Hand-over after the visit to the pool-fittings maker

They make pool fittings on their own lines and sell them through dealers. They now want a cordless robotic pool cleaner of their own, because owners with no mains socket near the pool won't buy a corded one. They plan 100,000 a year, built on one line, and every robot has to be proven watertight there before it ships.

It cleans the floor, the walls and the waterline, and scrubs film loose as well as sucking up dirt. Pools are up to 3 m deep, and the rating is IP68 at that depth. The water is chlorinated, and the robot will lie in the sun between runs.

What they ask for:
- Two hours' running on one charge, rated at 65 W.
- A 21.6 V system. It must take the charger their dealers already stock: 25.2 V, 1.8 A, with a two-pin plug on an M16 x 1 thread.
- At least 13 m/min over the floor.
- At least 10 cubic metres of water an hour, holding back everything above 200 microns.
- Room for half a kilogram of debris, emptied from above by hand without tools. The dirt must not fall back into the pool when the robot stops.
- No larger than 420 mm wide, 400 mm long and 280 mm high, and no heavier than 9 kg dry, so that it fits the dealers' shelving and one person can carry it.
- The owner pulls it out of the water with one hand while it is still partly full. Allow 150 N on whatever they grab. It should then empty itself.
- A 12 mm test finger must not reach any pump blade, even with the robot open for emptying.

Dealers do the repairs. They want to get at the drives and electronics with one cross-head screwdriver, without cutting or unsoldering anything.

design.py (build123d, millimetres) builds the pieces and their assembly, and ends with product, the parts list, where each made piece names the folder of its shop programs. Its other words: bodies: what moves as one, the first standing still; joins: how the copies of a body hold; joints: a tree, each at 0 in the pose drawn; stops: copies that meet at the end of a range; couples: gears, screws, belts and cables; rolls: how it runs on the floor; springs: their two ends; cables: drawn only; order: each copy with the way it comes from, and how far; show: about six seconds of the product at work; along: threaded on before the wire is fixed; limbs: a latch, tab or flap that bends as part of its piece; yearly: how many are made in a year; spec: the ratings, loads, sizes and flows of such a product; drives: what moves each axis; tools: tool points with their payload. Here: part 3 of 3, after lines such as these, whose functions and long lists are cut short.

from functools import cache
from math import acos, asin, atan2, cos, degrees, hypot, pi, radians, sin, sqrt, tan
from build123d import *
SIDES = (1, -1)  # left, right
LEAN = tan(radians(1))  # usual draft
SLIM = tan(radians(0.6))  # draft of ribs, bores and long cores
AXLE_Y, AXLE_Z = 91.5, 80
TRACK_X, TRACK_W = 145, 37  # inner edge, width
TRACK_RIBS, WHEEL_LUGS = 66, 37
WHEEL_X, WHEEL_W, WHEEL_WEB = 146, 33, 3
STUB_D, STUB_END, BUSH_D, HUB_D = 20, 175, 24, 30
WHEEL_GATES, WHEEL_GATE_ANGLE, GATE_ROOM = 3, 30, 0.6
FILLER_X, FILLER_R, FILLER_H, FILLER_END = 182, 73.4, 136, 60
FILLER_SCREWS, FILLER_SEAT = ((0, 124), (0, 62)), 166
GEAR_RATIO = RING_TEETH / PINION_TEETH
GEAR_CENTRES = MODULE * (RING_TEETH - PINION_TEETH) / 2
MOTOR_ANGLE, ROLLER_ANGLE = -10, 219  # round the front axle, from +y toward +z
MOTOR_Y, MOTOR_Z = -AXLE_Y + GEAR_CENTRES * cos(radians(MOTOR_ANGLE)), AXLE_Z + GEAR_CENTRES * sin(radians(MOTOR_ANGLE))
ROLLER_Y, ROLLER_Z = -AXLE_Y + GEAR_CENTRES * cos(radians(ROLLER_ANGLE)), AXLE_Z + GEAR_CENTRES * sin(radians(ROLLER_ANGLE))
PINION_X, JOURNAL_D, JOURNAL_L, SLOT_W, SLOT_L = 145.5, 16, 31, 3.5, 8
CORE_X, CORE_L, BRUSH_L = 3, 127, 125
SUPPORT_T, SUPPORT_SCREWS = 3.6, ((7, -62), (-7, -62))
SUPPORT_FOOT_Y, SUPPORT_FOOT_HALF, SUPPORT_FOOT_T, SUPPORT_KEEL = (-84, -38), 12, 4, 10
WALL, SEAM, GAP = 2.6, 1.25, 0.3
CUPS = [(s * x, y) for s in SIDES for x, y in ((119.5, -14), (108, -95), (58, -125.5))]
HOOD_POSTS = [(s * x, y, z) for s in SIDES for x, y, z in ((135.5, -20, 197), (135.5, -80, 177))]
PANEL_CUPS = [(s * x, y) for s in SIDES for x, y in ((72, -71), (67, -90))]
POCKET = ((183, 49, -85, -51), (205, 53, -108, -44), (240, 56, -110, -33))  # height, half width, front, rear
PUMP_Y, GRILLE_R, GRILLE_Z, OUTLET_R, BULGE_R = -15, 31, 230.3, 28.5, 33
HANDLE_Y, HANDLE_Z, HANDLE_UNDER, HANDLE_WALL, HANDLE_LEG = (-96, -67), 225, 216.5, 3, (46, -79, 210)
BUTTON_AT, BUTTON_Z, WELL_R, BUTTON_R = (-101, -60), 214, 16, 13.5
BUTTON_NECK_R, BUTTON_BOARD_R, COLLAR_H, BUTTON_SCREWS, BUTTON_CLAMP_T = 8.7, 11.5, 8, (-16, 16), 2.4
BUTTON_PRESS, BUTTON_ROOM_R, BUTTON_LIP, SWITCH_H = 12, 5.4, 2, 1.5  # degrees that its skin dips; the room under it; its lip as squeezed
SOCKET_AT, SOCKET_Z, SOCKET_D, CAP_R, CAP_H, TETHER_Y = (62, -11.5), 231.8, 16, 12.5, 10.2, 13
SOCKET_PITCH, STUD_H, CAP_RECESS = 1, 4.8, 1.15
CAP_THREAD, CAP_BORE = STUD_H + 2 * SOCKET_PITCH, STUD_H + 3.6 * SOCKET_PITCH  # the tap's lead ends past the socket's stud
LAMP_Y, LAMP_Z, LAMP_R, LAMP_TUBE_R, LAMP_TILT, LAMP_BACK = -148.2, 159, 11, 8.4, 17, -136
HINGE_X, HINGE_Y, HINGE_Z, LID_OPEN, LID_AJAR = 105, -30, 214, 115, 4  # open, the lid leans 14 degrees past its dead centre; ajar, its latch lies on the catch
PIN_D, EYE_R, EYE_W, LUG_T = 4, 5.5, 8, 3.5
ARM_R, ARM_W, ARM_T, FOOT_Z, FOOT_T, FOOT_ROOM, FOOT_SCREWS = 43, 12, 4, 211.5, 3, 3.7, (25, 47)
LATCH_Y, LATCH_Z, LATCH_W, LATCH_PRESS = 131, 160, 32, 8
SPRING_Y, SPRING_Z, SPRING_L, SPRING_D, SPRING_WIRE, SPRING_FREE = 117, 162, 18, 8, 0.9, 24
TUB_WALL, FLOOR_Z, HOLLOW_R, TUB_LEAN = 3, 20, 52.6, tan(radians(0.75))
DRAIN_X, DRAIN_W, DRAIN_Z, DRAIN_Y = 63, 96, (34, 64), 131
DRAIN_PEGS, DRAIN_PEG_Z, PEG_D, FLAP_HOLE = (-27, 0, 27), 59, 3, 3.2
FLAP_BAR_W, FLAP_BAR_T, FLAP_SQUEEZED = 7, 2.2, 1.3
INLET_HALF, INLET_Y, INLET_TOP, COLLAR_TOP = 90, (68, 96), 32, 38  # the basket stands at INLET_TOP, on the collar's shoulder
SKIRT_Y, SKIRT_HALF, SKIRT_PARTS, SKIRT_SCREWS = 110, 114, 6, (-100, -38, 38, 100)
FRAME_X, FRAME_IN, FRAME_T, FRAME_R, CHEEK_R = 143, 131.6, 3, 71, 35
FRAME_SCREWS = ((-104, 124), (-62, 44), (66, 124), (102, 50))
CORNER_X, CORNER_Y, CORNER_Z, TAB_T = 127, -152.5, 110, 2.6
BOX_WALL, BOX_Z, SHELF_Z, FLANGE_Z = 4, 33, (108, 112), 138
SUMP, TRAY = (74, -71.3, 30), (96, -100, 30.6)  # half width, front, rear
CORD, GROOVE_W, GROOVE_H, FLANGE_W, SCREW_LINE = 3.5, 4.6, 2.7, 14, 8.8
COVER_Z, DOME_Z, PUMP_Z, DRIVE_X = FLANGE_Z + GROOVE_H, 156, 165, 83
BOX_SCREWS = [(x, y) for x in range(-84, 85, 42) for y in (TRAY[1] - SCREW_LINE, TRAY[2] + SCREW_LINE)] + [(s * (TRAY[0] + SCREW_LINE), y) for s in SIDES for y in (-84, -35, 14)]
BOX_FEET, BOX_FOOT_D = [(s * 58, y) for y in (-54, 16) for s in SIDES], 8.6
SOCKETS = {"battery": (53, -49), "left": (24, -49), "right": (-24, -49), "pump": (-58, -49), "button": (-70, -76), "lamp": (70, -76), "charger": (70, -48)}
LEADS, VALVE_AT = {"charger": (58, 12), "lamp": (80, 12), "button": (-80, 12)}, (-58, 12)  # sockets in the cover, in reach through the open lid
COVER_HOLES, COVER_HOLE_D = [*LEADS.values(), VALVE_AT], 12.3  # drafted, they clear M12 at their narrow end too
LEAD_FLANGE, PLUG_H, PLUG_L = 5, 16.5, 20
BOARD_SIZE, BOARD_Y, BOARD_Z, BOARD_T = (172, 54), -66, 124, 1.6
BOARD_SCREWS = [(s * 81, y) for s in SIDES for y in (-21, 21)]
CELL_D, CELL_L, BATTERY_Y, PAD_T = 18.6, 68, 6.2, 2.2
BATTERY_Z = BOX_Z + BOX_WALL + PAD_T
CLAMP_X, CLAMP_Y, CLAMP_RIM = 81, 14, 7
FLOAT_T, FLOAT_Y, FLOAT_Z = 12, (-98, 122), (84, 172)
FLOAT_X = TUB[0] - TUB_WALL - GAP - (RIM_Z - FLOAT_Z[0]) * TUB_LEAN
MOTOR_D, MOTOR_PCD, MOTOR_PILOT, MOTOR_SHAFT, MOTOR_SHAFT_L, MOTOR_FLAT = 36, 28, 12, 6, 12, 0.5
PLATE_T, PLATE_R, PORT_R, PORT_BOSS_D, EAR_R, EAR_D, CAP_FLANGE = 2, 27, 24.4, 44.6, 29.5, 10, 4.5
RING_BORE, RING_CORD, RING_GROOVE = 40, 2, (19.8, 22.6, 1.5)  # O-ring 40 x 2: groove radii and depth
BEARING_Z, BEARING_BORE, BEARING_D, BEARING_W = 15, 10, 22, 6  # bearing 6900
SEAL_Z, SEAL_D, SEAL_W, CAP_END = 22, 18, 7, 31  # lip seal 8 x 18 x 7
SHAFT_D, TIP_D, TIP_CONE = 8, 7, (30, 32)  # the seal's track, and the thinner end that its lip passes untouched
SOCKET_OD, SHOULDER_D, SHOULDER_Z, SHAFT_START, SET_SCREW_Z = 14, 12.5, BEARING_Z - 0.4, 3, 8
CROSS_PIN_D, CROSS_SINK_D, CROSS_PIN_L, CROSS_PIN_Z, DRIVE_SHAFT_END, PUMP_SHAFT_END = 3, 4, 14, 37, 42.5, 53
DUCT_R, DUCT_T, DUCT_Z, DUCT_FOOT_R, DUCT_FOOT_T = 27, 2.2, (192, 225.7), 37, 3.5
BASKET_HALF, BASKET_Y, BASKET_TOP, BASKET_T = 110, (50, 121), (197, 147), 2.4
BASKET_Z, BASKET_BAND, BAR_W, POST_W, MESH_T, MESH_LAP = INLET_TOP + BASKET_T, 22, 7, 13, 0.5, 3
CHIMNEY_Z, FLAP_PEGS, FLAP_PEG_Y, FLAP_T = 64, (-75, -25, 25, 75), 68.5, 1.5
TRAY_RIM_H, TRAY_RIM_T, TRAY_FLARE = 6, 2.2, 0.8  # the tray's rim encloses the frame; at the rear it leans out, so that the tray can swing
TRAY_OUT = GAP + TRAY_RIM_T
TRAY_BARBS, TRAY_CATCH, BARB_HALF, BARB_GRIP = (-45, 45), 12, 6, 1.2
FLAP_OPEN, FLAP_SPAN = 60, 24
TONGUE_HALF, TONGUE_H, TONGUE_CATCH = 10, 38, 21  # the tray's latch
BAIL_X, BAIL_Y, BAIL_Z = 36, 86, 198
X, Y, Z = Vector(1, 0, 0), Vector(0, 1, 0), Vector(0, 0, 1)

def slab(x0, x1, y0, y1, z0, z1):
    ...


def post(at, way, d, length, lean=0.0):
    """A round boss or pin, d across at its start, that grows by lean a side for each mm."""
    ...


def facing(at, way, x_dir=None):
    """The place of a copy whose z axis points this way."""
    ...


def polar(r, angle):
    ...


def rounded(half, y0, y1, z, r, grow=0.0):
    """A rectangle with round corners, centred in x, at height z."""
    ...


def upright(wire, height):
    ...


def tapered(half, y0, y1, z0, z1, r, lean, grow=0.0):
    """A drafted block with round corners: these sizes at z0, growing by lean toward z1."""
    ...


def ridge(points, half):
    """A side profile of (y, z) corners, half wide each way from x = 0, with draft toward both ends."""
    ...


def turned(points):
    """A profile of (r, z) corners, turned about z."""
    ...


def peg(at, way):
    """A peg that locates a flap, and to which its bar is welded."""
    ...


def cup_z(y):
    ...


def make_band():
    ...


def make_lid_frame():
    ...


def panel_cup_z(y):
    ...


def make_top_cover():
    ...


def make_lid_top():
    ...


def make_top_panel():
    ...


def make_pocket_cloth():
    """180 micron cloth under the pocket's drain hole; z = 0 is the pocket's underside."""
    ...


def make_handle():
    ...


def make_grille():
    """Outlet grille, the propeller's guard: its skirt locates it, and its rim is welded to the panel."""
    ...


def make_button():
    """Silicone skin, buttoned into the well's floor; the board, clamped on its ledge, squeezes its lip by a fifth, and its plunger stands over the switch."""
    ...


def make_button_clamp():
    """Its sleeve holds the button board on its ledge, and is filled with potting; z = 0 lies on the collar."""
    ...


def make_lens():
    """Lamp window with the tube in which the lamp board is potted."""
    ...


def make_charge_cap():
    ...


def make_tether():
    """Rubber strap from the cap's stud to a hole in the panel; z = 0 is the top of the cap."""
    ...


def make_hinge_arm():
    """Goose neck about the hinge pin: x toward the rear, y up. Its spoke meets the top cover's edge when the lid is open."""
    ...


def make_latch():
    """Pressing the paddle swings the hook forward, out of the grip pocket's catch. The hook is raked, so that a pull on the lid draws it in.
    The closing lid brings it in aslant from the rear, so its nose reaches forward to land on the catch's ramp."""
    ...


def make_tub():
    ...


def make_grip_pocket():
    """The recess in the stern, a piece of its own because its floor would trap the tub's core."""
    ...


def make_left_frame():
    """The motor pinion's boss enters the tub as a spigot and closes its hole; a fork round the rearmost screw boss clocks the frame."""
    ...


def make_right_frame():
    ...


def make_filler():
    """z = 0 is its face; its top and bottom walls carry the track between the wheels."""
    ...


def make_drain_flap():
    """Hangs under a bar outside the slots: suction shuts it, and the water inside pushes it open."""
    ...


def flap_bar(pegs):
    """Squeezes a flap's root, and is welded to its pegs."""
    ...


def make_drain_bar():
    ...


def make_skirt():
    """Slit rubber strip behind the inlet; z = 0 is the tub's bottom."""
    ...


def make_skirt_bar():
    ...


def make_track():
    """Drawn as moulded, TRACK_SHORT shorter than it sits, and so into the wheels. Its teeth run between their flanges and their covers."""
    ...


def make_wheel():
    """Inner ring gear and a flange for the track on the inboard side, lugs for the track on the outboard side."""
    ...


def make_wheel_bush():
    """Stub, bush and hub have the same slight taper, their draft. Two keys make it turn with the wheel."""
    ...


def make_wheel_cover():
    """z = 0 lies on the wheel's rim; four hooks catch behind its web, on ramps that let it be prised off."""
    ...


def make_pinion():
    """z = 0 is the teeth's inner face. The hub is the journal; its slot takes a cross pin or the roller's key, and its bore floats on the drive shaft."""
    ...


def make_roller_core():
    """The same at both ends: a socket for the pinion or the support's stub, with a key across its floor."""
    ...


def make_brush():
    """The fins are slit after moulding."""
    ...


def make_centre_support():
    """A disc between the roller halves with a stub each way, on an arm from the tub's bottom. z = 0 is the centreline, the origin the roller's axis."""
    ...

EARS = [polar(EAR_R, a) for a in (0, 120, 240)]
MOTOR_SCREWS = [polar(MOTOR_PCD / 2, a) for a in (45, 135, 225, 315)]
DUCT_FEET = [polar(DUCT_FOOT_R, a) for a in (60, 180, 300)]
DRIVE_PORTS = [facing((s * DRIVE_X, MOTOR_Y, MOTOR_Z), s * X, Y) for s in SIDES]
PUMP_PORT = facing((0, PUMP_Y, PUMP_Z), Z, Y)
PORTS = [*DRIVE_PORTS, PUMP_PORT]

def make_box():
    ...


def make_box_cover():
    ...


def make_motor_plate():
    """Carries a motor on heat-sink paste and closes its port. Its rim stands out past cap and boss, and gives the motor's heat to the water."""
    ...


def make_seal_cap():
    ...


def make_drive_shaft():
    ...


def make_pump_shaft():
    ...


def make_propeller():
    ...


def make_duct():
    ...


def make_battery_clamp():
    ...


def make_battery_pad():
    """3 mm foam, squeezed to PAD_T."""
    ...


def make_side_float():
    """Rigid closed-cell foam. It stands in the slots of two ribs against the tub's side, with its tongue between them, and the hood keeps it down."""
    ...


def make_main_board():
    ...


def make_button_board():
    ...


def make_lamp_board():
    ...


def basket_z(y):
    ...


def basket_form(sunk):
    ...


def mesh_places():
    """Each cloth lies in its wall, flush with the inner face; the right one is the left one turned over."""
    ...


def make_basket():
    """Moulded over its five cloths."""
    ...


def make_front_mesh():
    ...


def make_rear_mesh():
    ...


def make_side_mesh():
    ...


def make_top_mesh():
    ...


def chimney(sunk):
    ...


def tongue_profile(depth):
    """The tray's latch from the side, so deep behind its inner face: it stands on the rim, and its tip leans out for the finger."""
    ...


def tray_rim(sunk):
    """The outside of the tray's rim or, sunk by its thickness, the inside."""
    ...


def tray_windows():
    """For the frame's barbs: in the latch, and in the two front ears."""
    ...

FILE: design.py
def make_basket_tray():
    """The basket's floor, with the chimney that slips over the inlet's collar. Its rim and two front ears lie outside the frame, so that pressure in the basket
    only seats the walls and their barbs harder. Pulling its latch at the rear lets it swing down and off."""
    front, low, top = BASKET_Y[0], BASKET_Z + TRAY_RIM_H - 1, BASKET_Z + TRAY_CATCH + 3.5
    ear = [(front - GAP - 0.15, low), (front - GAP - 0.25, top - 1.5), (front - GAP - 0.9, top), (front - TRAY_OUT + 0.15, top), (front - TRAY_OUT + 0.05, low)]
    with BuildPart() as tray:
        add(tray_rim(0))
        chamfer(tray.edges().group_by(Axis.Z)[0], 1.2)
        add(tray_rim(TRAY_RIM_T), mode=Mode.SUBTRACT)
        add([Pos(x, 0) * ridge(ear, TONGUE_HALF) for x in TRAY_BARBS])
        add(ridge([*tongue_profile(0.05), *tongue_profile(2)[::-1]], TONGUE_HALF))
        add(tray_windows(), mode=Mode.SUBTRACT)
        add(Pos(BASKET_HALF, sum(BASKET_Y) / 2) * tapered(GAP + GATE_ROOM, -6, 6, BASKET_Z, BASKET_Z + TRAY_RIM_H, 0.5, LEAN), mode=Mode.SUBTRACT)  # room for the frame's gate mark
        add(chimney(0))
        mouth = FLAP_PEG_Y + 4.5
        add([chimney(BASKET_T), upright(rounded(INLET_HALF, mouth, mouth + FLAP_SPAN, CHIMNEY_Z - 5, 8), 6)], mode=Mode.SUBTRACT)
        add([peg((x, FLAP_PEG_Y, CHIMNEY_Z), Z) for x in FLAP_PEGS])
    return tray.part


def make_inlet_flap():
    """Lifts under suction, and keeps the dirt in when the pump stops."""
    with BuildPart() as flap:
        with BuildSketch():
            with Locations((0, FLAP_SPAN / 2 + 1.5)):
                RectangleRounded(2 * INLET_HALF + 8, FLAP_SPAN + 13, 10)
            with Locations(*[(x, 0) for x in FLAP_PEGS]):
                Circle(FLAP_HOLE / 2, mode=Mode.SUBTRACT)
        extrude(amount=FLAP_T)
    return flap.part


def make_inlet_bar():
    return flap_bar(FLAP_PEGS)


def make_basket_handle():
    with BuildPart() as bail:
        add([Pos(s * BAIL_X, BAIL_Y) * tapered(2, -6, 6, BAIL_Z - 1, 160, 1.5, -SLIM) for s in SIDES])
        add(basket_form(0), mode=Mode.SUBTRACT)
        add(tapered(BAIL_X + 9, BAIL_Y - 7.5, BAIL_Y + 7.5, BAIL_Z - 4, BAIL_Z, 7, -LEAN))
        fillet(bail.edges().group_by(Axis.Z)[-1], 2)
        add([post((s * BAIL_X, BAIL_Y, basket_z(BAIL_Y) + 2), -Z, 3, 6) - basket_form(1.1) for s in SIDES])
    return bail.part


def make_latch_spring():
    with BuildPart() as spring:
        add(turned([(SPRING_D / 2 - SPRING_WIRE, 0), (SPRING_D / 2, 0), (SPRING_D / 2, SPRING_L), (SPRING_D / 2 - SPRING_WIRE, SPRING_L)]))
    return spring.part


# Bought parts


def revolved(*points):
    with BuildPart() as part:
        with BuildSketch(Plane.XZ):
            Polygon(*points, align=None)
        revolve(axis=Axis.Z)
    return part.part


def ring(bore, outside, height):
    return revolved((bore / 2, 0), (outside / 2, 0), (outside / 2, height), (bore / 2, height))


def pan_screw(d, length, head_d, head_h, pointed):
    tip = (0.1 * d, 0.8 * d) if pointed else (0.38 * d, 0.12 * d)
    with BuildPart() as screw:
        add(revolved((0, -length), (tip[0], -length), (d / 2, tip[1] - length), (d / 2, 0), (head_d / 2, 0), (head_d / 2, 0.55 * head_h), (0.33 * head_d, head_h), (0, head_h)))
        with Locations((0, 0, head_h)):
            Box(0.5 * head_d, 0.8, head_h, mode=Mode.SUBTRACT)
            Box(0.8, 0.5 * head_d, head_h, mode=Mode.SUBTRACT)
    return screw.part


def tapping_screw(d, length):
    return pan_screw(d, length, round(1.9 * d - 0.01, 1), round(0.83 * d, 1), True)


def dowel(d, length):
    return revolved((0, 0), (0.4 * d, 0), (d / 2, 0.1 * d), (d / 2, length - 0.1 * d), (0.4 * d, length), (0, length))


def hexagon_nut(d, flats, height):
    with BuildPart() as nut:
        with BuildSketch():
            RegularPolygon(flats / 2, 6, major_radius=False)
            Circle(d / 2, mode=Mode.SUBTRACT)
        extrude(amount=height)
    return nut.part


def set_screw():
    with BuildPart() as screw:
        add(revolved((0, -4), (1.55, -4), (2, -3.5), (2, 0), (0, 0)))
        with BuildSketch():
            RegularPolygon(1, 6, major_radius=False)
        extrude(amount=-1.5, mode=Mode.SUBTRACT)
    return screw.part


def motor_case(*steps):
    """A motor behind its face at z = 0: pilot, four M3 holes, and (diameter, length) of each section."""
    with BuildPart() as case:
        z = 0
        for d, length in steps:
            add(post((0, 0, z), -Z, d, length))
            z -= length
        add(post((0, 0, 0), Z, MOTOR_PILOT, PLATE_T))
        add([post((0, 0, PLATE_T), -Z, MOTOR_SHAFT + 0.1, 12), *(post((*at, 0), -Z, 3, 6) for at in MOTOR_SCREWS)], mode=Mode.SUBTRACT)
    return case.part


def motor_shaft():
    with BuildPart() as shaft:
        add(post((0, 0, MOTOR_SHAFT_L), -Z, MOTOR_SHAFT, MOTOR_SHAFT_L + 10))
        add(slab(MOTOR_SHAFT / 2 - MOTOR_FLAT, 5, -5, 5, SHAFT_START, MOTOR_SHAFT_L), mode=Mode.SUBTRACT)
    return shaft.part


def cover_ring():
    path = rounded(*TRAY, FLANGE_Z + GROOVE_H / 2, 12, CORD / 2 - 2.05)
    return Solid.sweep(Face(Wire.make_circle(CORD / 2, Plane(path @ 0, z_dir=path % 0))), path)


def battery():
    """Twelve 18650 cells, six in series, wrapped with their protection board."""
    with BuildPart() as pack:
        with BuildSketch():
            RectangleRounded(6 * CELL_D - 6, 2 * CELL_D - 6, 5)
            with GridLocations(CELL_D, CELL_D, 6, 2):
                Circle(CELL_D / 2 - 0.1)
        extrude(amount=CELL_L)
    return pack.part


def lead_socket():
    """z = 0 is the cover: M12 x 1 for its nut, a recess for its O-ring, and M8 x 1 for the plug."""
    with BuildPart() as body:
        add(revolved((0, -12), (3.5, -12), (3.5, -9), (6, -9), (6, 1.15), (8, 1.15), (8, 0), (9.3, 0), (9.3, 2.5), (4, 2.5), (4, -1), (0, -1)))
        add(Pos(0, 0, 2.5) * hexagon_nut(8, 16, LEAD_FLANGE - 2.5))
    return body.part


def relief_valve():
    """z = 0 is the cover: M12 x 1 for its nut, a recess for its O-ring, and a hood over its poppet."""
    with BuildPart() as valve:
        add(revolved((4, -9), (6, -9), (6, 1.15), (8, 1.15), (8, 0), (9.3, 0), (9.3, 2.5), (6, 2.5), (6, 7), (7.5, 7), (7.5, 11), (6.5, 12), (0, 12), (0, 2), (4, 2)))
        add(Pos(0, 0, 2.5) * hexagon_nut(11, 16, LEAD_FLANGE - 2.5))
    return valve.part


def lead_plug():
    """Angled, with its lead toward -y; z = 0 is the socket's face, and only the ring above it turns."""
    with BuildPart() as plug:
        add(revolved((0, -5.5), (4, -5.5), (4, 0), (5.5, 0), (5.5, 8), (4.6, 8), (4.6, PLUG_H + 3.5), (3.5, PLUG_H + 4.6), (0, PLUG_H + 4.6)))
        add(post((0, 0, PLUG_H), -Y, 8.4, PLUG_L, -3 * LEAN))
    return plug.part


def charge_socket():
    """z = 0 is the panel: threads M16 x 1 for its nut below and for the cap above, a knurled flange, two pins."""
    r = SOCKET_D / 2
    with BuildPart() as socket:
        add(revolved((0, -20), (5, -20), (5, -13), (r, -13), (r, 0), (CAP_R + 1, 0), (CAP_R + 1, 2.6), (r, 2.6), (r, 2.6 + STUD_H), (5.5, 2.6 + STUD_H), (5.5, 1), (0, 1)))
        with PolarLocations(CAP_R + 0.9, 30):
            add(post((0, 0, 0), Z, 1.6, 2.6))
        add([post((s * 2.5, 0, 1), Z, 1.5, 6) for s in SIDES])
    return socket.part


# Places of the copies


def axle_place(side, x, y=0):
    return facing((side * x, y, AXLE_Z), side * X, side * Y)


def wheel_turn(side, y):
    """Its lugs stand between the track's teeth."""
    return 90 - (180 / WHEEL_LUGS if side * y > 0 else 0)


def wheel_place(side, y, x=WHEEL_X):
    return axle_place(side, x, y) * Rot(0, 0, wheel_turn(side, y))


def pinion_place(side, angle, x):
    """On the axis at this angle round the front axle, turned into mesh with the ring gear."""
    seen = angle if side > 0 else 180 - angle
    return axle_place(side, x, -AXLE_Y) * Pos(*polar(GEAR_CENTRES, seen)) * Rot(0, 0, seen + (wheel_turn(side, -AXLE_Y) - seen) * GEAR_RATIO)


WHEELS = [(s, y) for s in SIDES for y in (-AXLE_Y, AXLE_Y)]  # left front, left rear, right front, right rear
ROTORS = [*(pinion_place(s, MOTOR_ANGLE, DRIVE_X) for s in SIDES), PUMP_PORT]
BOARD_TOP = BOARD_Z + BOARD_T
BUTTON_BOARD_Z, BUTTON_CLAMP_Z = BUTTON_Z - WALL - BUTTON_LIP - BOARD_T, BUTTON_Z - WALL - COLLAR_H
LAMP_BOARD_Y = LAMP_BACK - 4.6 + BOARD_T
CAP_Z = SOCKET_Z + 2.6

if __name__ == "__main__":
    screw_13, screw_16, screw_small = tapping_screw(3.5, 13), tapping_screw(3.5, 16), tapping_screw(3.5, 9.5)
    track, wheel, wheel_cover, bush, pinion, filler = make_track(), make_wheel(), make_wheel_cover(), make_wheel_bush(), make_pinion(), make_filler()
    core, brush, arm, drain_flap, side_mesh, pad = make_roller_core(), make_brush(), make_hinge_arm(), make_drain_flap(), make_side_mesh(), make_battery_pad()
    plate, seal_cap, drive_shaft, axle = make_motor_plate(), make_seal_cap(), make_drive_shaft(), motor_shaft()
    side_float, drain_bar = make_side_float(), make_drain_bar()
    socket, plug, socket_ring, socket_nut = lead_socket(), lead_plug(), Solid.make_torus(6.75, 0.75), hexagon_nut(12, 15, 3)
    gearmotor, motor_screw, grub = motor_case((MOTOR_D, 31), (MOTOR_D - 1, 31), (30, 9)), pan_screw(3, 6, 5.6, 2.4, False), set_screw()
    port_ring, cap_ring = (Solid.make_torus((bore + RING_CORD) / 2, RING_CORD / 2) for bore in (MOTOR_D, RING_BORE))
    inner_ring, outer_ring, lip_seal = ring(BEARING_BORE, 13.8, BEARING_W), ring(13.9, BEARING_D, BEARING_W), ring(SHAFT_D - 0.2, SEAL_D + 0.25, SEAL_W)
    cross_pin, hinge_pin, washer = dowel(CROSS_PIN_D, CROSS_PIN_L), dowel(PIN_D, 16), ring(4.3, HUB_D, 1.5)
    walls = mesh_places()
    assembly = Compound(children=[
        Location() * make_tub(),  # Tub-1
        Location() * make_left_frame(),  # Left side frame-1
        Location() * make_right_frame(),  # Right side frame-1
        *[facing((s * FRAME_X, y, z), s * X) * screw_13 for s in SIDES for y, z in FRAME_SCREWS],  # Frame screw
        *[facing((s * CORNER_X, CORNER_Y - TAB_T, CORNER_Z), -Y) * screw_13 for s in SIDES],  # Corner screw
        *[axle_place(s, FILLER_X) * filler for s in SIDES],  # Side filler
        *[facing((s * (FILLER_SEAT - FRAME_T), y, z), -s * X) * screw_13 for s in SIDES for y, z in FILLER_SCREWS],  # Filler screw
        Location() * make_grip_pocket(),  # Grip pocket-1
        *[facing((s * DRAIN_X, DRAIN_Y, DRAIN_PEG_Z), Y, -X) * drain_flap for s in SIDES],  # Drain flap
        *[facing((s * DRAIN_X, DRAIN_Y + FLAP_SQUEEZED, DRAIN_PEG_Z), Y, -X) * drain_bar for s in SIDES],  # Drain flap bar
        Pos(0, SKIRT_Y, FLOOR_Z) * make_skirt(),  # Skirt-1
        Pos(0, SKIRT_Y, FLOOR_Z - 4.7) * make_skirt_bar(),  # Skirt bar-1
        *[facing((x, SKIRT_Y, FLOOR_Z - 4.7), -Z) * screw_13 for x in SKIRT_SCREWS],  # Skirt screw
        *[axle_place(s, TRACK_X) * track for s in SIDES],  # Track
        *[wheel_place(*at) * wheel for at in WHEELS],  # Wheel
        *[wheel_place(*at) * bush for at in WHEELS],  # Wheel bush
        *[wheel_place(*at, WHEEL_X + WHEEL_W) * wheel_cover for at in WHEELS],  # Wheel cover
        *[axle_place(s, STUB_END, y) * washer for s, y in WHEELS],  # Wheel washer
        *[axle_place(s, STUB_END + 1.5, y) * screw_13 for s, y in WHEELS],  # Wheel screw
        *[pinion_place(s, angle, PINION_X) * pinion for angle in (MOTOR_ANGLE, ROLLER_ANGLE) for s in SIDES],  # Pinion
        *[pinion_place(s, ROLLER_ANGLE, CORE_X + CORE_L / 2) * core for s in SIDES],  # Roller core
        *[facing((s * (CORE_X + (CORE_L - BRUSH_L) / 2), ROLLER_Y, ROLLER_Z), s * X, Y) * brush for s in SIDES],  # Roller brush
        facing((0, ROLLER_Y, ROLLER_Z), X, Y) * make_centre_support(),  # Centre support-1
        *[facing((*at, FLOOR_Z - SUPPORT_FOOT_T + 0.05), -Z) * screw_13 for at in SUPPORT_SCREWS],  # Support screw
        *[facing((s * FLOAT_X, 0, FLOAT_Z[0]), (1, 0, -s * TUB_LEAN), Y) * Pos(0, 0, -FLOAT_T * (s > 0)) * side_float for s in SIDES],  # Side float
        Location() * make_box(),  # Sealed box-1
        Location() * make_box_cover(),  # Sealed cover-1
        Location() * cover_ring(),  # Cover O-ring-1
        *[Pos(*at, COVER_Z + BOX_WALL) * screw_16 for at in BOX_SCREWS],  # Cover screw
        *[facing((*at, FLOOR_Z), -Z) * screw_13 for at in BOX_FEET],  # Foot screw
        *[port * gearmotor for port in DRIVE_PORTS],  # Gearmotor
        *[rotor * axle for rotor in ROTORS[:2]],  # Gearmotor output
        PUMP_PORT * motor_case((MOTOR_D, 50), (14, 3)),  # Pump motor-1
        PUMP_PORT * axle,  # Pump rotor-1
        *[port * plate for port in PORTS],  # Motor plate
        *[port * Pos(*at, PLATE_T) * motor_screw for port in PORTS for at in MOTOR_SCREWS],  # Motor screw, thread lock
        *[port * Pos(0, 0, -RING_GROOVE[2] / 2) * port_ring for port in PORTS],  # Port O-ring
        *[port * Pos(0, 0, PLATE_T + RING_GROOVE[2] / 2) * cap_ring for port in PORTS],  # Cap O-ring
        *[port * seal_cap for port in PORTS],  # Seal cap
        *[port * Pos(*at, PLATE_T + CAP_FLANGE) * screw_16 for port in PORTS for at in EARS],  # Cap screw
        *[port * Pos(0, 0, BEARING_Z) * outer_ring for port in PORTS],  # Bearing outer ring
        *[rotor * Pos(0, 0, BEARING_Z) * inner_ring for rotor in ROTORS],  # Bearing inner ring
        *[port * Pos(0, 0, SEAL_Z) * lip_seal for port in PORTS],  # Lip seal
        *[rotor * drive_shaft for rotor in ROTORS[:2]],  # Drive shaft
        PUMP_PORT * make_pump_shaft(),  # Pump shaft-1
        *[rotor * facing((MOTOR_SHAFT / 2 - MOTOR_FLAT + 4, 0, SET_SCREW_Z), X) * grub for rotor in ROTORS],  # Set screw, thread lock
        *[rotor * facing((-CROSS_PIN_L / 2, 0, CROSS_PIN_Z), X) * cross_pin for rotor in ROTORS],  # Cross pin
        PUMP_PORT * make_propeller(),  # Propeller-1
        PUMP_PORT * Pos(0, 0, PUMP_SHAFT_END + 2.5) * pan_screw(4, 10, 8, 3.1, False),  # Propeller screw, thread lock-1
        PUMP_PORT * make_duct(),  # Duct-1
        *[PUMP_PORT * Pos(*at, DUCT_FOOT_T) * screw_13 for at in DUCT_FEET],  # Duct screw
        Pos(0, BATTERY_Y, BATTERY_Z) * battery(),  # Battery-1
        *[Pos(0, y, z - 0.8) * pad for y, z in ((BATTERY_Y - 9.5, BATTERY_Z - PAD_T + 0.8), (BATTERY_Y + 9.5, BATTERY_Z - PAD_T + 0.8), (CLAMP_Y, BATTERY_Z + CELL_L))],  # Battery pad
        Location() * make_battery_clamp(),  # Battery clamp-1
        *[Pos(s * CLAMP_X, CLAMP_Y, BOARD_Z + 2.4) * screw_small for s in SIDES],  # Clamp screw
        Pos(0, BOARD_Y, BOARD_Z) * make_main_board(),  # Main board-1
        *[Pos(x, BOARD_Y + y, BOARD_TOP) * screw_small for x, y in BOARD_SCREWS],  # Board screw
        Pos(*LEADS["charger"], DOME_Z) * socket,  # Charger lead socket-1
        Pos(*LEADS["charger"], DOME_Z + LEAD_FLANGE) * plug,  # Charger lead plug-1
        Pos(*LEADS["lamp"], DOME_Z) * socket,  # Lamp lead socket-1
        Pos(*LEADS["lamp"], DOME_Z + LEAD_FLANGE) * plug,  # Lamp lead plug-1
        Pos(*LEADS["button"], DOME_Z) * socket,  # Button lead socket-1
        Pos(*LEADS["button"], DOME_Z + LEAD_FLANGE) * plug,  # Button lead plug-1
        *[Pos(*at, DOME_Z + 0.58) * socket_ring for at in COVER_HOLES],  # Lead socket O-ring
        *[facing((*at, DOME_Z - BOX_WALL), -Z) * socket_nut for at in COVER_HOLES],  # Lead socket nut
        Pos(*VALVE_AT, DOME_Z) * relief_valve(),  # Relief valve-1
        Location() * make_band(),  # Band-1
        Location() * make_top_cover(),  # Top cover-1
        Location() * make_top_panel(),  # Top panel-1
        Pos(0, POCKET[0][3] - 5, POCKET[0][0] - WALL) * make_pocket_cloth(),  # Pocket cloth-1
        *[facing((x, y, z - 2.4), -Z) * screw_13 for x, y, z in HOOD_POSTS],  # Hood screw
        *[facing((x, y, cup_z(y) - WALL), -Z) * screw_13 for x, y in CUPS],  # Top screw
        *[facing((x, y, panel_cup_z(y) - WALL), -Z) * screw_13 for x, y in PANEL_CUPS],  # Panel screw
        Location() * make_handle(),  # Handle-1

        *[facing((s * HANDLE_LEG[0], HANDLE_LEG[1], HANDLE_LEG[2] - WALL), -Z) * screw_13 for s in SIDES],  # Handle screw
        Pos(0, PUMP_Y, GRILLE_Z) * make_grille(),  # Outlet grille-1
        Pos(*BUTTON_AT, BUTTON_Z) * make_button(),  # Power button-1
        Pos(*BUTTON_AT, BUTTON_BOARD_Z) * make_button_board(),  # Button board-1
        Pos(*BUTTON_AT, BUTTON_CLAMP_Z) * make_button_clamp(),  # Button clamp-1
        *[facing((BUTTON_AT[0], BUTTON_AT[1] + y, BUTTON_CLAMP_Z - BUTTON_CLAMP_T), -Z) * screw_small for y in BUTTON_SCREWS],  # Button screw
        facing((*BUTTON_AT, BUTTON_BOARD_Z), -Z) * ring(4.2, 2 * BUTTON_BOARD_R - 4, 5),  # Button potting-1
        Location() * make_lens(),  # Lamp lens-1
        facing((0, LAMP_BOARD_Y, LAMP_Z), -Y, X) * make_lamp_board(),  # Lamp board-1
        facing((0, LAMP_BOARD_Y, LAMP_Z), Y) * ring(4.2, 2 * LAMP_TUBE_R - 2.85, 3),  # Lamp potting-1
        Pos(*SOCKET_AT, SOCKET_Z) * charge_socket(),  # Charging socket-1
        facing((*SOCKET_AT, SOCKET_Z - 1.5 * WALL), -Z) * hexagon_nut(SOCKET_D, 24, 8),  # Socket nut-1
        Pos(*SOCKET_AT, CAP_Z + CAP_RECESS / 2) * Solid.make_torus(SOCKET_D / 2 + 0.75, 0.75),  # Socket O-ring-1
        Pos(*SOCKET_AT, CAP_Z) * make_charge_cap(),  # Charging cap-1
        Pos(*SOCKET_AT, CAP_Z + CAP_H) * make_tether(),  # Cap tether-1
        Location() * make_lid_frame(),  # Lid frame-1
        Location() * make_lid_top(),  # Lid top-1
        *[facing((x, -y, cup_z(y) - WALL), -Z) * screw_13 for x, y in CUPS],  # Lid screw
        *[facing((s * HINGE_X, HINGE_Y, HINGE_Z), X, Y) * arm for s in SIDES],  # Hinge arm
        *[facing((s * HINGE_X, y, FOOT_Z - FOOT_T), -Z) * screw_13 for s in SIDES for y in FOOT_SCREWS],  # Arm screw
        *[facing((s * HINGE_X - 8, HINGE_Y, HINGE_Z), X) * hinge_pin for s in SIDES],  # Hinge pin
        Location() * make_latch(),  # Latch-1
        facing((-20, LATCH_Y, LATCH_Z), X) * dowel(PIN_D, 40),  # Latch pin-1
        Pos(0, SPRING_Y, SPRING_Z) * make_latch_spring(),  # Latch spring-1
        Location() * make_basket(),  # Basket frame-1
        Location() * make_basket_tray(),  # Basket tray-1
        Location() * make_basket_handle(),  # Basket handle-1
        Pos(0, FLAP_PEG_Y, CHIMNEY_Z) * make_inlet_flap(),  # Inlet flap-1
        Pos(0, FLAP_PEG_Y, CHIMNEY_Z + FLAP_SQUEEZED) * make_inlet_bar(),  # Inlet flap bar-1
        walls["front"] * make_front_mesh(),  # Front filter mesh-1
        walls["rear"] * make_rear_mesh(),  # Rear filter mesh-1
        walls["top"] * make_top_mesh(),  # Top filter mesh-1
        *[place * side_mesh for place in (walls["left"], walls["right"])],  # Side filter mesh
    ])  # fmt: skip


def copies(name, *numbers):
    return [f"{name}-{k}" for k in numbers]


def run(name, count, first=1):
    return copies(name, *range(first, first + count))


def made(folder, material, finish, **more):
    return {"folder": folder, "material": material, "finish": finish, **more}


def stainless(size):
    return {"bought": size, "material": "stainless steel 316", "finish": "stainless steel"}


def put(names, way=None, travel=40, **more):
    names = [names] if isinstance(names, str) else names
    return {"put": names, **({"from": list(way), "travel": travel} if way else {}), **more}


BLACK, GLOSS, GREY, TEAL, RUBBER = "#1b1b1d plastic", "#0e0e10 plastic", "#55565b plastic", "#10d6a4 plastic", "black rubber"
GEARMOTOR = "planetary gear motor 36 mm, 24 V 8 W, 39:1, 175 rpm, 0.3 N m, lead in its rear face, with Hall encoder and suppression capacitors"
PUMP_MOTOR = "DC motor 36 x 50 with neodymium magnets, wound for 18 V, 38 W, 2800 rpm and 0.13 N m at 3 A, ball bearings, lead in its rear face, with Hall encoder and suppression capacitors"
# Both kinds of motor are ordered with one face (four M3 on 28, pilot 12, shaft 6 with a flat), so that they share plate, cap and seals
LEAD_PINS = {"charger": "3 pins", "lamp": "4 pins", "button": "5 pins"}  # no plug fits another's socket
thread = lambda male, d, z0, z1: {"male": male, "d": d, "pitch": 1, "from": [0, 0, z0], "to": [0, 0, z1]}
MOTOR_THREADS = [{"male": False, "d": 3, "pitch": 0.5, "from": [*at, 0], "to": [*at, -6]} for at in MOTOR_SCREWS]
SET_THREAD = {"male": False, "d": 4, "pitch": 0.7, "from": [SOCKET_OD / 2, 0, SET_SCREW_Z], "to": [MOTOR_SHAFT / 2, 0, SET_SCREW_Z]}
UP, DOWN, FRONT, REAR = Z, -Z, -Y, Y

pieces = {
    "Tub": made("tub", "ABS", GLOSS),
    "Left side frame": made("left_frame", "PC-ABS", BLACK),
    "Right side frame": made("right_frame", "PC-ABS", BLACK),
    "Side filler": made("filler", "ASA", BLACK),
    "Grip pocket": made("grip_pocket", "ABS", GLOSS),
    "Drain flap": made("drain_flap", "silicone", "clear"),
    "Drain flap bar": made("drain_bar", "ABS", BLACK),
    "Skirt": made("skirt", "rubber EPDM", RUBBER),
    "Skirt bar": made("skirt_bar", "ABS", BLACK),
    "Track": made("track", "rubber EPDM", RUBBER),
    "Wheel": made("wheel", "PP-GF30", BLACK),
    "Wheel bush": made("wheel_bush", "acetal (POM)", "white plastic"),
    "Wheel cover": made("wheel_cover", "ASA", "#2a2a2d plastic"),
    "Pinion": made("pinion", "acetal (POM)", "white plastic"),
    "Roller core": made("roller_core", "ABS", BLACK),
    "Roller brush": made("brush", "rubber EPDM", RUBBER),
    "Centre support": made("centre_support", "acetal (POM)", BLACK),
    "Side float": made("side_float", "foam", "white foam"),  # rigid closed-cell foam of 60 kg/m3 that bears 3 m of water
    "Sealed box": made("box", "PP-GF30", BLACK),
    "Sealed cover": made("box_cover", "PP-GF30", BLACK),
    "Motor plate": made("motor_plate", "stainless steel 316", "stainless steel"),
    "Seal cap": made("seal_cap", "PP-GF30", BLACK),
    "Drive shaft": made("drive_shaft", "stainless steel 316", "stainless steel", threads=[SET_THREAD]),
    "Pump shaft": made("pump_shaft", "stainless steel 316", "stainless steel", threads=[SET_THREAD, {"male": False, "d": 4, "pitch": 0.7, "from": [0, 0, PUMP_SHAFT_END], "to": [0, 0, PUMP_SHAFT_END - 9]}]),
    "Propeller": made("propeller", "PP-GF30", BLACK),
    "Duct": made("duct", "PP-GF30", BLACK),
    "Battery pad": made("battery_pad", "foam", "black foam"),
    "Battery clamp": made("battery_clamp", "ABS V0", BLACK),
    "Main board": made("main_board", "FR4", "green plastic"),
    "Button board": made("button_board", "FR4", "green plastic"),
    "Lamp board": made("lamp_board", "FR4", "white plastic"),
    "Band": made("band", "ASA", GREY),
    "Top cover": made("top_cover", "ASA", GLOSS),
    "Top panel": made("top_panel", "ASA", GLOSS),
    "Pocket cloth": made("pocket_cloth", "fabric", "white fabric"),  # woven polyester, 180 micron
    "Handle": made("handle", "PC-ABS", TEAL),
    "Outlet grille": made("grille", "ASA", BLACK),
    "Power button": made("button", "silicone", RUBBER),
    "Button clamp": made("button_clamp", "ABS", BLACK),
    "Lamp lens": made("lens", "PC", "#b9c8ff plastic"),
    "Charging cap": made("charge_cap", "acetal (POM)", BLACK, threads=[{"male": False, "d": SOCKET_D, "pitch": SOCKET_PITCH, "from": [0, 0, CAP_RECESS], "to": [0, 0, CAP_THREAD]}]),
    "Cap tether": made("tether", "rubber EPDM", RUBBER),
    "Lid frame": made("lid_frame", "ASA", GREY),
    "Lid top": made("lid_top", "ASA", GLOSS),
    "Hinge arm": made("hinge_arm", "PP-GF30", BLACK),
    "Latch": made("latch", "acetal (POM)", BLACK),
    "Latch spring": made("latch_spring", "stainless steel 316", "stainless steel"),
    "Basket frame": made("basket", "PP", "#8d9094 plastic"),
    "Basket tray": made("basket_tray", "PP", "#8d9094 plastic"),
    "Basket handle": made("basket_handle", "PP", "#8d9094 plastic"),
    "Inlet flap": made("inlet_flap", "silicone", "clear"),
    "Inlet flap bar": made("inlet_bar", "PP", "#8d9094 plastic"),
    **{f"{wall.title()} filter mesh": made(f"{wall}_mesh", "fabric", "white fabric") for wall in ("front", "rear", "side", "top")},  # woven polyester, 180 micron
    **{f"{use} screw": stainless("TAPPING 3.5x13") for use in ("Frame", "Corner", "Filler", "Skirt", "Wheel", "Support", "Foot", "Duct", "Hood", "Top", "Panel", "Lid", "Arm", "Handle")},
    **{f"{use} screw": stainless("TAPPING 3.5x16") for use in ("Cover", "Cap")},
    **{f"{use} screw": stainless("TAPPING 3.5x9.5") for use in ("Clamp", "Board", "Button")},
    "Motor screw, thread lock": stainless("ISO7045 M3x6"),
    "Propeller screw, thread lock": stainless("ISO7045 M4x10"),
    "Set screw, thread lock": stainless("ISO4026 M4x4"),
    "Cross pin": {**stainless("grooved pin ISO 8740 3 x 14"), "grams": 0.8},
    "Hinge pin": {**stainless("knurled pin 4 x 16"), "grams": 1.6},
    "Latch pin": {**stainless("knurled pin 4 x 40"), "grams": 4},
    "Wheel washer": {**stainless("fender washer 4.3 x 30 x 1.5"), "grams": 8},
    "Bearing outer ring": {"bought": "BEARING 6900"},
    "Bearing inner ring": {"bought": "BEARING 6900"},
    "Lip seal": {"bought": "radial shaft seal 8 x 18 x 7 for 1 bar, FKM, two lips with grease between them, stainless garter spring", "material": "rubber FKM", "finish": RUBBER, "grams": 3},
    "Port O-ring": {"bought": "ORING 36x2", "material": "rubber EPDM"},
    "Cap O-ring": {"bought": "ORING 40x2", "material": "rubber EPDM"},
    "Cover O-ring": {"bought": "O-ring 192 x 3.5, EPDM", "material": "rubber EPDM", "finish": RUBBER, "grams": 7},
    "Gearmotor": {"bought": GEARMOTOR, "material": "steel", "finish": "zinc steel", "grams": 330, "threads": MOTOR_THREADS},
    "Gearmotor output": {"bought": GEARMOTOR, "material": "stainless steel 303", "finish": "stainless steel", "grams": 5},
    "Pump motor": {"bought": PUMP_MOTOR, "material": "galvanised steel DX51D", "finish": "zinc steel", "grams": 265, "threads": MOTOR_THREADS},
    "Pump rotor": {"bought": PUMP_MOTOR, "material": "stainless steel 303", "finish": "stainless steel", "grams": 5},
    "Battery": {"bought": "lithium-ion battery pack 6S2P 18650, 21.6 V 7 Ah, with protection board and thermistor", "finish": "#2f62b5 plastic", "grams": 670},
    **{f"{lead.title()} lead socket": {**stainless(f"sealed panel socket M8, {pins}, IP68, 30 V 3 A, with leads"), "grams": 12, "threads": [thread(True, 12, 0, -9), thread(False, 8, LEAD_FLANGE, -1)]} for lead, pins in LEAD_PINS.items()},
    **{f"{lead.title()} lead plug": {"bought": f"angled plug M8, {pins}, IP68, moulded on its cable", "material": "PA6", "finish": BLACK, "grams": 8, "threads": [thread(True, 8, 0, -5.5)]} for lead, pins in LEAD_PINS.items()},
    "Lead socket O-ring": {"bought": "ORING 12x1.5", "material": "rubber EPDM"},
    "Lead socket nut": {**stainless("panel nut M12 x 1, 15 across flats, 3 high"), "grams": 2, "threads": [thread(False, 12, 0, 3)]},
    "Relief valve": {**stainless("pressure relief valve M12 x 1, IP68, bore 8, opens at 0.3 bar, with a port for the leak test"), "grams": 14, "threads": [thread(True, 12, 0, -9)]},
    "Charging socket": {
        "bought": "sealed panel socket M16, 2 pins, IP68, 30 V 5 A, with solder cups in a potted boot", "material": "PA6", "finish": BLACK, "grams": 14,
        "threads": [{"male": True, "d": SOCKET_D, "pitch": SOCKET_PITCH, "from": [0, 0, z0], "to": [0, 0, z1]} for z0, z1 in ((0, -13), (2.6, 2.6 + STUD_H))],
    },
    "Socket O-ring": {"bought": "ORING 16x1.5", "material": "rubber EPDM"},
    "Socket nut": stainless("ISO4035 M16x1"),
    "Button potting": {"bought": "polyurethane potting resin, 1.3 ml", "material": "resin", "finish": BLACK, "grams": 2},
    "Lamp potting": {"bought": "polyurethane potting resin, 0.4 ml", "material": "resin", "finish": BLACK, "grams": 0.5},
}  # fmt: skip

MESHES = ["Front filter mesh-1", "Rear filter mesh-1", "Top filter mesh-1", *run("Side filter mesh", 2)]
SHAFTS = ["Drive shaft-1", "Drive shaft-2", "Pump shaft-1"]
rotor = lambda k: [f"{name}-{k}" for name in ("Bearing inner ring", "Set screw, thread lock", "Cross pin")]
wheel_parts = lambda k: [f"{name}-{k}" for name in ("Wheel", "Wheel bush", "Wheel cover")]
bodies = {
    "hull": ["Tub-1"],
    "propeller": ["Pump rotor-1", "Pump shaft-1", "Propeller-1", "Propeller screw, thread lock-1", *rotor(3)],
    "lid": ["Lid frame-1", "Lid top-1", *run("Lid screw", 6), *run("Hinge arm", 2), *run("Arm screw", 4), "Latch pin-1", "Latch spring-1"],
    "latch": ["Latch-1"],
    "basket": ["Basket frame-1", "Basket tray-1", "Basket handle-1", "Inlet flap-1", "Inlet flap bar-1", *MESHES],
}
joints = [
    {"name": "pump", "type": "hinge", "on": "hull", "moves": "propeller", "at": [0, PUMP_Y, PUMP_Z + BEARING_Z], "axis": [0, 0, 1]},
    {"name": "lid", "type": "hinge", "on": "hull", "moves": "lid", "at": [0, HINGE_Y, HINGE_Z], "axis": [1, 0, 0], "range": [0, LID_OPEN], "after": {"latch": LATCH_PRESS}, "holds_by": ["Latch-1", "Grip pocket-1"]},
    {"name": "latch", "type": "hinge", "on": "lid", "moves": "latch", "at": [0, LATCH_Y, LATCH_Z], "axis": [-1, 0, 0], "range": [0, LATCH_PRESS]},
    {"name": "basket", "type": "slide", "on": "hull", "moves": "basket", "at": [0, BAIL_Y, INLET_TOP], "axis": [0, 0, 1], "range": [0, 200], "after": {"latch": LATCH_PRESS, "lid": LID_OPEN}, "comes_out": True, "holds_by": "hand"},  # it stands on the collar's shoulder, and the shut lid keeps it there
]
couples, drives = [], [{"joint": "pump", "by": ["Pump motor-1", "Pump rotor-1"], "rated": 0.13, "peak": 0.35, "speed": 16800}]
for k, (name, s) in enumerate(zip(("left", "right"), SIDES), 1):
    front, rear = 2 * k - 1, 2 * k
    for part, members, x, y, z in (
        ("track", wheel_parts(front), WHEEL_X + 15, -AXLE_Y, AXLE_Z),
        ("rear wheel", wheel_parts(rear), WHEEL_X + 15, AXLE_Y, AXLE_Z),
        ("motor", [f"Gearmotor output-{k}", f"Drive shaft-{k}", f"Pinion-{k}", *rotor(k)], DRIVE_X + BEARING_Z, MOTOR_Y, MOTOR_Z),
        ("roller", [f"Roller core-{k}", f"Roller brush-{k}", f"Pinion-{k + 2}"], CORE_X + CORE_L / 2, ROLLER_Y, ROLLER_Z),
    ):
        bodies[f"{name} {part}"] = members
        joints.append({"name": f"{name} {part}", "type": "hinge", "on": "hull", "moves": f"{name} {part}", "at": [s * x, y, z], "axis": [1, 0, 0]})
    couples += [
        {"follows": f"{name} motor", "drive": f"{name} track", "ratio": GEAR_RATIO, "between": [f"Pinion-{k}", f"Wheel-{front}"]},
        {"follows": f"{name} roller", "drive": f"{name} track", "ratio": GEAR_RATIO, "between": [f"Pinion-{k + 2}", f"Wheel-{front}"]},
        {"follows": f"{name} rear wheel", "drive": f"{name} track", "between": [f"Wheel-{rear}", f"Wheel-{front}"], "belt": f"Track-{k}"},
    ]
    drives.append({"joint": f"{name} track", "by": [f"Gearmotor-{k}", f"Gearmotor output-{k}"], "rated": 1.1, "peak": 3.1, "speed": 188})

joins = [
    ["Grip pocket-1", "Tub-1", "weld"],  # ultrasonic
    *[[bar, "Tub-1", "weld"] for bar in run("Drain flap bar", 2)],  # ultrasonic
    *[[f"Wheel bush-{k}", f"Wheel-{k}", "press"] for k in (1, 2, 3, 4)],
    *[[f"Wheel cover-{k}", f"Wheel-{k}", "snap"] for k in (1, 2, 3, 4)],
    *[[f"Roller brush-{k}", f"Roller core-{k}", "press"] for k in (1, 2)],  # stretched on
    *[[f"{name}-{k}", f"Seal cap-{k}", "press"] for name in ("Lip seal", "Bearing outer ring") for k in (1, 2, 3)],
    *[[f"Cross pin-{k}", shaft, "press"] for k, shaft in enumerate(SHAFTS, 1)],
    *[[f"Bearing inner ring-{k}", shaft, "glue"] for k, shaft in enumerate(SHAFTS, 1)],  # retaining compound of medium strength
    *[[pad, "Battery-1", "glue"] for pad in run("Battery pad", 3)],
    ["Outlet grille-1", "Top panel-1", "weld"],  # ultrasonic
    ["Pocket cloth-1", "Top panel-1", "glue"],
    ["Power button-1", "Top cover-1", "press"],  # buttoned in like a grommet
    ["Button potting-1", "Button clamp-1", "glue"],
    ["Button potting-1", "Button board-1", "glue"],
    ["Lamp lens-1", "Band-1", "glue"],
    ["Lamp potting-1", "Lamp lens-1", "glue"],
    ["Lamp potting-1", "Lamp board-1", "glue"],
    ["Lamp board-1", "Lamp lens-1", "glue"],
    ["Cap tether-1", "Charging cap-1", "press"],  # its eye is stretched over the stud's head, and slips round as the cap is unscrewed
    *[[pin, "Top cover-1", "press"] for pin in run("Hinge pin", 2)],
    ["Latch pin-1", "Lid top-1", "press"],
    ["Basket tray-1", "Basket frame-1", "snap"],
    ["Basket handle-1", "Basket frame-1", "weld"],  # ultrasonic
    ["Inlet flap bar-1", "Basket tray-1", "weld"],  # ultrasonic
    *[["Basket frame-1", mesh, "overmould"] for mesh in MESHES],
]


def cartridge(k, case, output, shaft):
    """The steps that put a motor into its port. The cap, with seal and bearing in it, slides over the stepped shaft; the bearing passes the seal's track untouched."""
    out = PORTS[k - 1].z_axis.direction
    radial = ROTORS[k - 1].x_axis.direction
    return [
        {"group": f"motor {k}", "steps": [put([case, output]), put(f"Motor plate-{k}", out), put(run("Motor screw, thread lock", 4, 4 * k - 3), out), put(shaft, out), put(f"Set screw, thread lock-{k}", radial), put(f"Port O-ring-{k}", -out, 80)]},
        {"group": f"cap {k}", "steps": [put(f"Seal cap-{k}"), put(f"Lip seal-{k}", -out), put([f"Bearing outer ring-{k}", f"Bearing inner ring-{k}"], -out), put(f"Cap O-ring-{k}", -out)]},
        put(f"@motor {k}", out, 90),
        put(f"@cap {k}", out, 60),
        put(run("Cap screw", 3, 3 * k - 2), out),
        put(f"Cross pin-{k}", radial, 15),
    ]


def side(k, frame):
    """The steps that fit one side: roller half, side frame, pinions, wheels, track and covers."""
    out, both = X * SIDES[k - 1], (2 * k - 1, 2 * k)
    return [
        {"group": f"roller {k}", "steps": [put(f"Roller core-{k}"), put(f"Roller brush-{k}", out, 130)]},
        put(f"@roller {k}", out, 140),
        {"group": f"side {k}", "steps": [put(frame), put(f"Side filler-{k}", out), put(copies("Filler screw", *both), -out)]},
        put(f"@side {k}", out, 50),
        put(run("Frame screw", 4, 4 * k - 3), out),
        put(f"Corner screw-{k}", FRONT),
        put(copies("Pinion", k, k + 2), out, 50),
        *[step for n in both for step in ({"group": f"wheel {n}", "steps": [put(f"Wheel-{n}"), put(f"Wheel bush-{n}", -out)]}, put(f"@wheel {n}", out, 50))],
        put(copies("Wheel washer", *both), out),
        put(copies("Wheel screw", *both), out),
        put(f"Track-{k}", out, 50),
        put(copies("Wheel cover", *both), out),
    ]


order = [
    {"group": "cover", "steps": [
        put("Sealed cover-1"),
        *cartridge(3, "Pump motor-1", "Pump rotor-1", "Pump shaft-1"),
        put(run("Lead socket O-ring", 4), UP),
        put([*(f"{lead.title()} lead socket-1" for lead in LEADS), "Relief valve-1"], UP),
        put(run("Lead socket nut", 4), DOWN),
    ]},
    {"group": "sealed unit", "steps": [
        put("Sealed box-1"),
        *cartridge(1, "Gearmotor-1", "Gearmotor output-1", "Drive shaft-1"),
        *cartridge(2, "Gearmotor-2", "Gearmotor output-2", "Drive shaft-2"),
        {"group": "battery", "steps": [put("Battery-1"), put(run("Battery pad", 2), DOWN), put("Battery pad-3", UP)]},
        put("@battery", UP, 110),
        put("Battery clamp-1", UP),
        put(run("Clamp screw", 2), UP),
        put("Main board-1", UP),
        put(run("Board screw", 4), UP),
        put("Cover O-ring-1", UP),
        put("@cover", UP),
        put(run("Cover screw", len(BOX_SCREWS)), UP),
        put("Propeller-1", UP),
        put("Propeller screw, thread lock-1", UP),
        put("Duct-1", UP, 70),
        put(run("Duct screw", 3), UP),
    ]},
    {"group": "basket", "steps": [
        put(MESHES),
        put("Basket frame-1", UP, 170),  # moulded over them
        put("Basket handle-1", UP),
        {"group": "tray", "steps": [put("Basket tray-1"), put("Inlet flap-1", UP), put("Inlet flap bar-1", UP)]},
        put("@tray", DOWN),
    ]},
    {"group": "panel", "steps": [
        put("Top panel-1"),
        put("Pocket cloth-1", DOWN),
        put("Outlet grille-1", UP),
        put("Charging socket-1", UP),
        put("Socket nut-1", DOWN),
        put("Socket O-ring-1", UP),
        put("Charging cap-1", UP),
        put("Cap tether-1", UP),
    ]},
    {"group": "lid", "steps": [
        put("Lid frame-1"),
        put("Lid top-1", UP),
        put(run("Lid screw", 6), DOWN),
        put("Latch spring-1", DOWN),
        put("Latch-1", DOWN),
        put("Latch pin-1", X, 42),
        put(run("Hinge arm", 2), DOWN),
        put(run("Arm screw", 4), DOWN),
    ]},
    {"group": "hood", "steps": [
        put("Top cover-1"),
        put("Power button-1", UP),
        put("Button board-1", DOWN),
        put("Button clamp-1", DOWN),
        put(run("Button screw", 2), DOWN),
        put("Button potting-1", in_place="poured"),
        put("@panel", DOWN, 80),
        put(run("Panel screw", 4), DOWN),
        put("Handle-1", UP, 50),
        put(run("Handle screw", 2), DOWN),
        put("Band-1", DOWN, 80),
        put(run("Top screw", 6), DOWN),
        {"group": "lamp", "steps": [put("Lamp lens-1"), put("Lamp board-1", REAR), put("Lamp potting-1", in_place="poured")]},
        put("@lamp", FRONT),
        put("@lid", REAR, 90),
        put("Hinge pin-1", -X, 17),
        put("Hinge pin-2", X, 17),
    ]},
    put("Tub-1"),
    put("Grip pocket-1", REAR),
    put(run("Drain flap", 2), REAR),
    put(run("Drain flap bar", 2), REAR),
    put("Skirt-1", DOWN),
    put("Skirt bar-1", DOWN),
    put(run("Skirt screw", 4), DOWN),
    put("Centre support-1", DOWN, 80),
    put(run("Support screw", 2), DOWN),
    put("@sealed unit", UP, 180),
    put(run("Foot screw", 4), DOWN),
    put(run("Side float", 2), UP, 100),
    *side(1, "Left side frame-1"),
    *side(2, "Right side frame-1"),
    put("@basket", UP, 180),
    put([f"{lead.title()} lead plug-1" for lead in LEADS], UP),  # they hang on the hood's cables, and are plugged in as it is lowered
    put("@hood", UP, 100),  # the latch rides over its catch on its lead-in
    put(run("Hood screw", 4), DOWN, 200),  # by a long driver, through the notches of the side frames
]  # fmt: skip


def cable(d, *points, finish=RUBBER):
    return {"d": d, "finish": finish, "through": [["hull", list(at), list(Vector(way).normalized())] for at, way in points]}


def into_socket(name, rise):
    """An arch from behind the main board down into one of its sockets."""
    (x, y), z = SOCKETS[name], BOARD_TOP + 11
    return [((x, y + 2 * rise, z), UP), ((x, y + rise, z + rise), FRONT), ((x, y, z), DOWN), ((x, y, BOARD_TOP + 1), DOWN)]


def hank(x, y):
    """A service loop that hangs beside the battery, down at y and up again in front."""
    return [((x, y, 112), DOWN), ((x, y, 70), DOWN), ((x, y - 8, 62), FRONT), ((x, y - 16, 70), UP), ((x, y - 16, 108), UP)]


def under_cover(name, *way):
    """From a socket in the cover to the main board; it is plugged in with the cover lifted 150."""
    x, y = LEADS[name]
    return [((x, y, DOME_Z - 12), DOWN), ((x, y - 8, DOME_Z - 20), FRONT), *way, *into_socket(name, 8)]


def corner_lead(name, s):
    """The way of the lamp's and the button's lead inside the sealed unit."""
    return under_cover(name, ((s * 73, -6, 128), (-s, -0.4, -1)), *hank(s * 66, -7), ((s * 79, -34, 130), (s * 0.4, -1, 0.2)), ((s * 78, -50, 130), (-s * 0.6, -1, 0)))


def from_plug(name):
    x, y = LEADS[name]
    return (x, y - PLUG_L, DOME_Z + LEAD_FLANGE + PLUG_H), FRONT


# Rails: battery 21.6 V (24.9 V charged), 3.0 A running and at most 9.4 A with all three motors at their limits, behind a 10 A fuse;
# from it 5 V 0.5 A for the gate driver, and 3.3 V for controller, gyro, Hall encoders, button and lamp.
# Left and right gearmotor: an H-bridge each (U4, U5; throttled to 131 rpm, limited to 1.4 A), five cores with the encoder's, to J2 and J3.
# Pump motor: low-side switch Q1, which throttles it to 2720 rpm, with flyback diode and shunt, 2.8 A running, limited to 6.6 A by comparator U9; five cores with the encoder's, to J4.
# Its current tells the controller whether the robot is in water; in air, the controller stops it within a second.
# Battery: two cores of 1 mm2 and the thermistor's to J1. Charging socket: 25.2 V 1.8 A, two cores to J5, through switch Q4 and a diode that, with a bleed resistor, keeps its pins dead.
# The charger wakes the controller, which then locks the drives, shows the charge on the lamp, and opens Q4 if the pack is under 0 or over 45 C.
# Button: two cores to J6. It starts the 5 V converter, which the controller then holds on; pressed again, the controller stops all three drives and lets go.
# Lamp: four cores to J7. Charger, button and lamp pass the sealed cover by a socket and plug each, and their loops let the hood be lifted 180. No cable crosses a joint.
# The motors' leads leave their rear faces, and go through the ports ahead of them.
cables = [
    cable(3.6, ((SOCKETS["battery"][0] - 6, BATTERY_Y - 10, BATTERY_Z + CELL_L), UP), *into_socket("battery", 12), finish="red rubber"),
    *[cable(3, ((s * 12, MOTOR_Y + s * 8, 66), -s * X), ((s * 2, MOTOR_Y + s * 8, 76), UP), ((s * 24, -30, 121), UP), *into_socket(name, 9.5)) for name, s in zip(("left", "right"), SIDES)],
    cable(3.6, ((-6, -26, PUMP_Z - 50), DOWN), ((-6, -38, 103), FRONT), ((-6, -46, 103), FRONT), ((-20, -60, 103), -X), ((-44, -60, 103), -X), ((-58, -46, 103), REAR), ((-58, -37, 103), REAR), ((-58, -25, 115), UP), *into_socket("pump", 12)),
    cable(2.4, *under_cover("charger", ((59, -4, 128), DOWN), *hank(60, -3))),
    cable(2.4, *corner_lead("lamp", 1)),
    cable(2.4, *corner_lead("button", -1)),
    cable(4, from_plug("charger"), ((62, -44, 174), FRONT), ((64, -96, 172), FRONT), ((78, -110, 172), X), ((92, -96, 172), REAR), ((90, -52, 180), (0, 1, 0.2)), ((88, -25, 188), (0, 1, 0.2)), ((75, -11.5, 194), (-1, 0, 0.2)), ((*SOCKET_AT, SOCKET_Z - 20), UP)),
    cable(4, from_plug("button"), ((-74, -50, 166), FRONT), ((-73, -112, 163), FRONT), ((-87, -126, 163), -X), ((-101, -112, 163), REAR), ((-101, -80, 164), REAR), ((*BUTTON_AT, 184), UP), ((*BUTTON_AT, BUTTON_BOARD_Z), UP)),
    cable(4, from_plug("lamp"), ((80, -44, 164), FRONT), ((80, -96, 160), FRONT), ((66, -110, 160), -X), ((52, -96, 160), REAR), ((52, -84, 160), REAR), ((38, -70, 160), -X), ((16, -70, 160), -X), ((0, -86, 160), FRONT), ((0, LAMP_BOARD_Y, LAMP_Z), FRONT)),
]

product = {
    "name": "Cordless robotic pool cleaner",
    "yearly": 100000,
    "pieces": pieces,
    "bodies": bodies,
    "joins": joins,
    "joints": joints,
    "couples": couples,
    "drives": drives,
    "stops": [{"joint": "lid", "at": LID_OPEN, "between": ["Hinge arm-1", "Top cover-1"]}, {"joint": "latch", "at": 0, "between": ["Latch-1", "Lid frame-1"]}, {"joint": "latch", "at": LATCH_PRESS, "between": ["Latch-1", "Lid top-1"]}],
    "limbs": [
        {"name": "button", "of": "Power button-1", "box": [[-3.8, -3.8, -3.5], [3.8, 3.8, 4]], "at": [BUTTON_AT[0] - 3.8, BUTTON_AT[1], BUTTON_Z + 2.7], "axis": [0, 1, 0], "range": [0, BUTTON_PRESS]},
        {"name": "inlet flap", "of": "Inlet flap-1", "box": [[-INLET_HALF - 5, 4, -1], [INLET_HALF + 5, FLAP_SPAN + 9, 3]], "at": [0, FLAP_PEG_Y + 4, CHIMNEY_Z + FLAP_T], "axis": [1, 0, 0], "range": [0, FLAP_OPEN]},
    ],
    "springs": [{"copy": "Latch spring-1", "from": ["latch", [0, SPRING_Y, SPRING_Z]], "to": ["lid", [0, SPRING_Y, SPRING_Z + SPRING_L]]}],
    "rolls": {"along": [0, -1, 0], "wheels": [["left track", "Wheel-1"], ["left rear wheel", "Wheel-2"], ["right track", "Wheel-3"], ["right rear wheel", "Wheel-4"]], "driven_by": "left track"},
    "tools": [{"on": "Basket tray-1", "at": [0, 108, BASKET_Z], "payload_kg": 0.5}],
    "cables": cables,
    "order": order,
    "show": [
        {"move": {"button": BUTTON_PRESS}, "seconds": 0.2},
        {"move": {"button": 0, "pump": 360, "inlet flap": FLAP_OPEN}, "light": True, "seconds": 0.3},
        {"move": {"left track": 300, "right track": 300, "pump": 3600}, "seconds": 1.6, "steady": True},
        {"move": {"left track": 0, "right track": 0, "pump": 6840}, "seconds": 1.6, "steady": True},
        {"move": {"latch": LATCH_PRESS, "inlet flap": 0}, "seconds": 0.3},
        {"move": {"lid": LID_OPEN}, "seconds": 0.8},
        {"move": {"basket": 160}, "seconds": 0.7},
        {"move": {"basket": 0}, "seconds": 0.5},
        {"move": {"lid": LID_AJAR, "latch": 0}, "seconds": 0.5},
        {"move": {"lid": 1, "latch": LATCH_PRESS}, "seconds": 0.1},  # the catch pushes the latch aside, and it clicks in
        {"move": {"lid": 0}, "seconds": 0.05},
        {"move": {"latch": 0}, "seconds": 0.05},
    ],
    "spec": {
        "size": [372, 360, 240], "grams": 8000, "volts": 21.6, "watts": 65, "ip": 68, "run_hours": 2, "depth_m": 3,
        "flows": [{"of": "water", "in": [0, sum(INLET_Y) / 2, FLOOR_Z + 2], "out": [23, PUMP_Y, GRILLE_Z], "open": {"inlet flap": FLAP_OPEN}}],
        "loads": [{"on": "Handle-1", "newtons": 150, "way": [0, 0, 1], "at": [0, HANDLE_LEG[1], HANDLE_UNDER + 1]}],  # lifted out with water still in it
    },
}  # fmt: skip
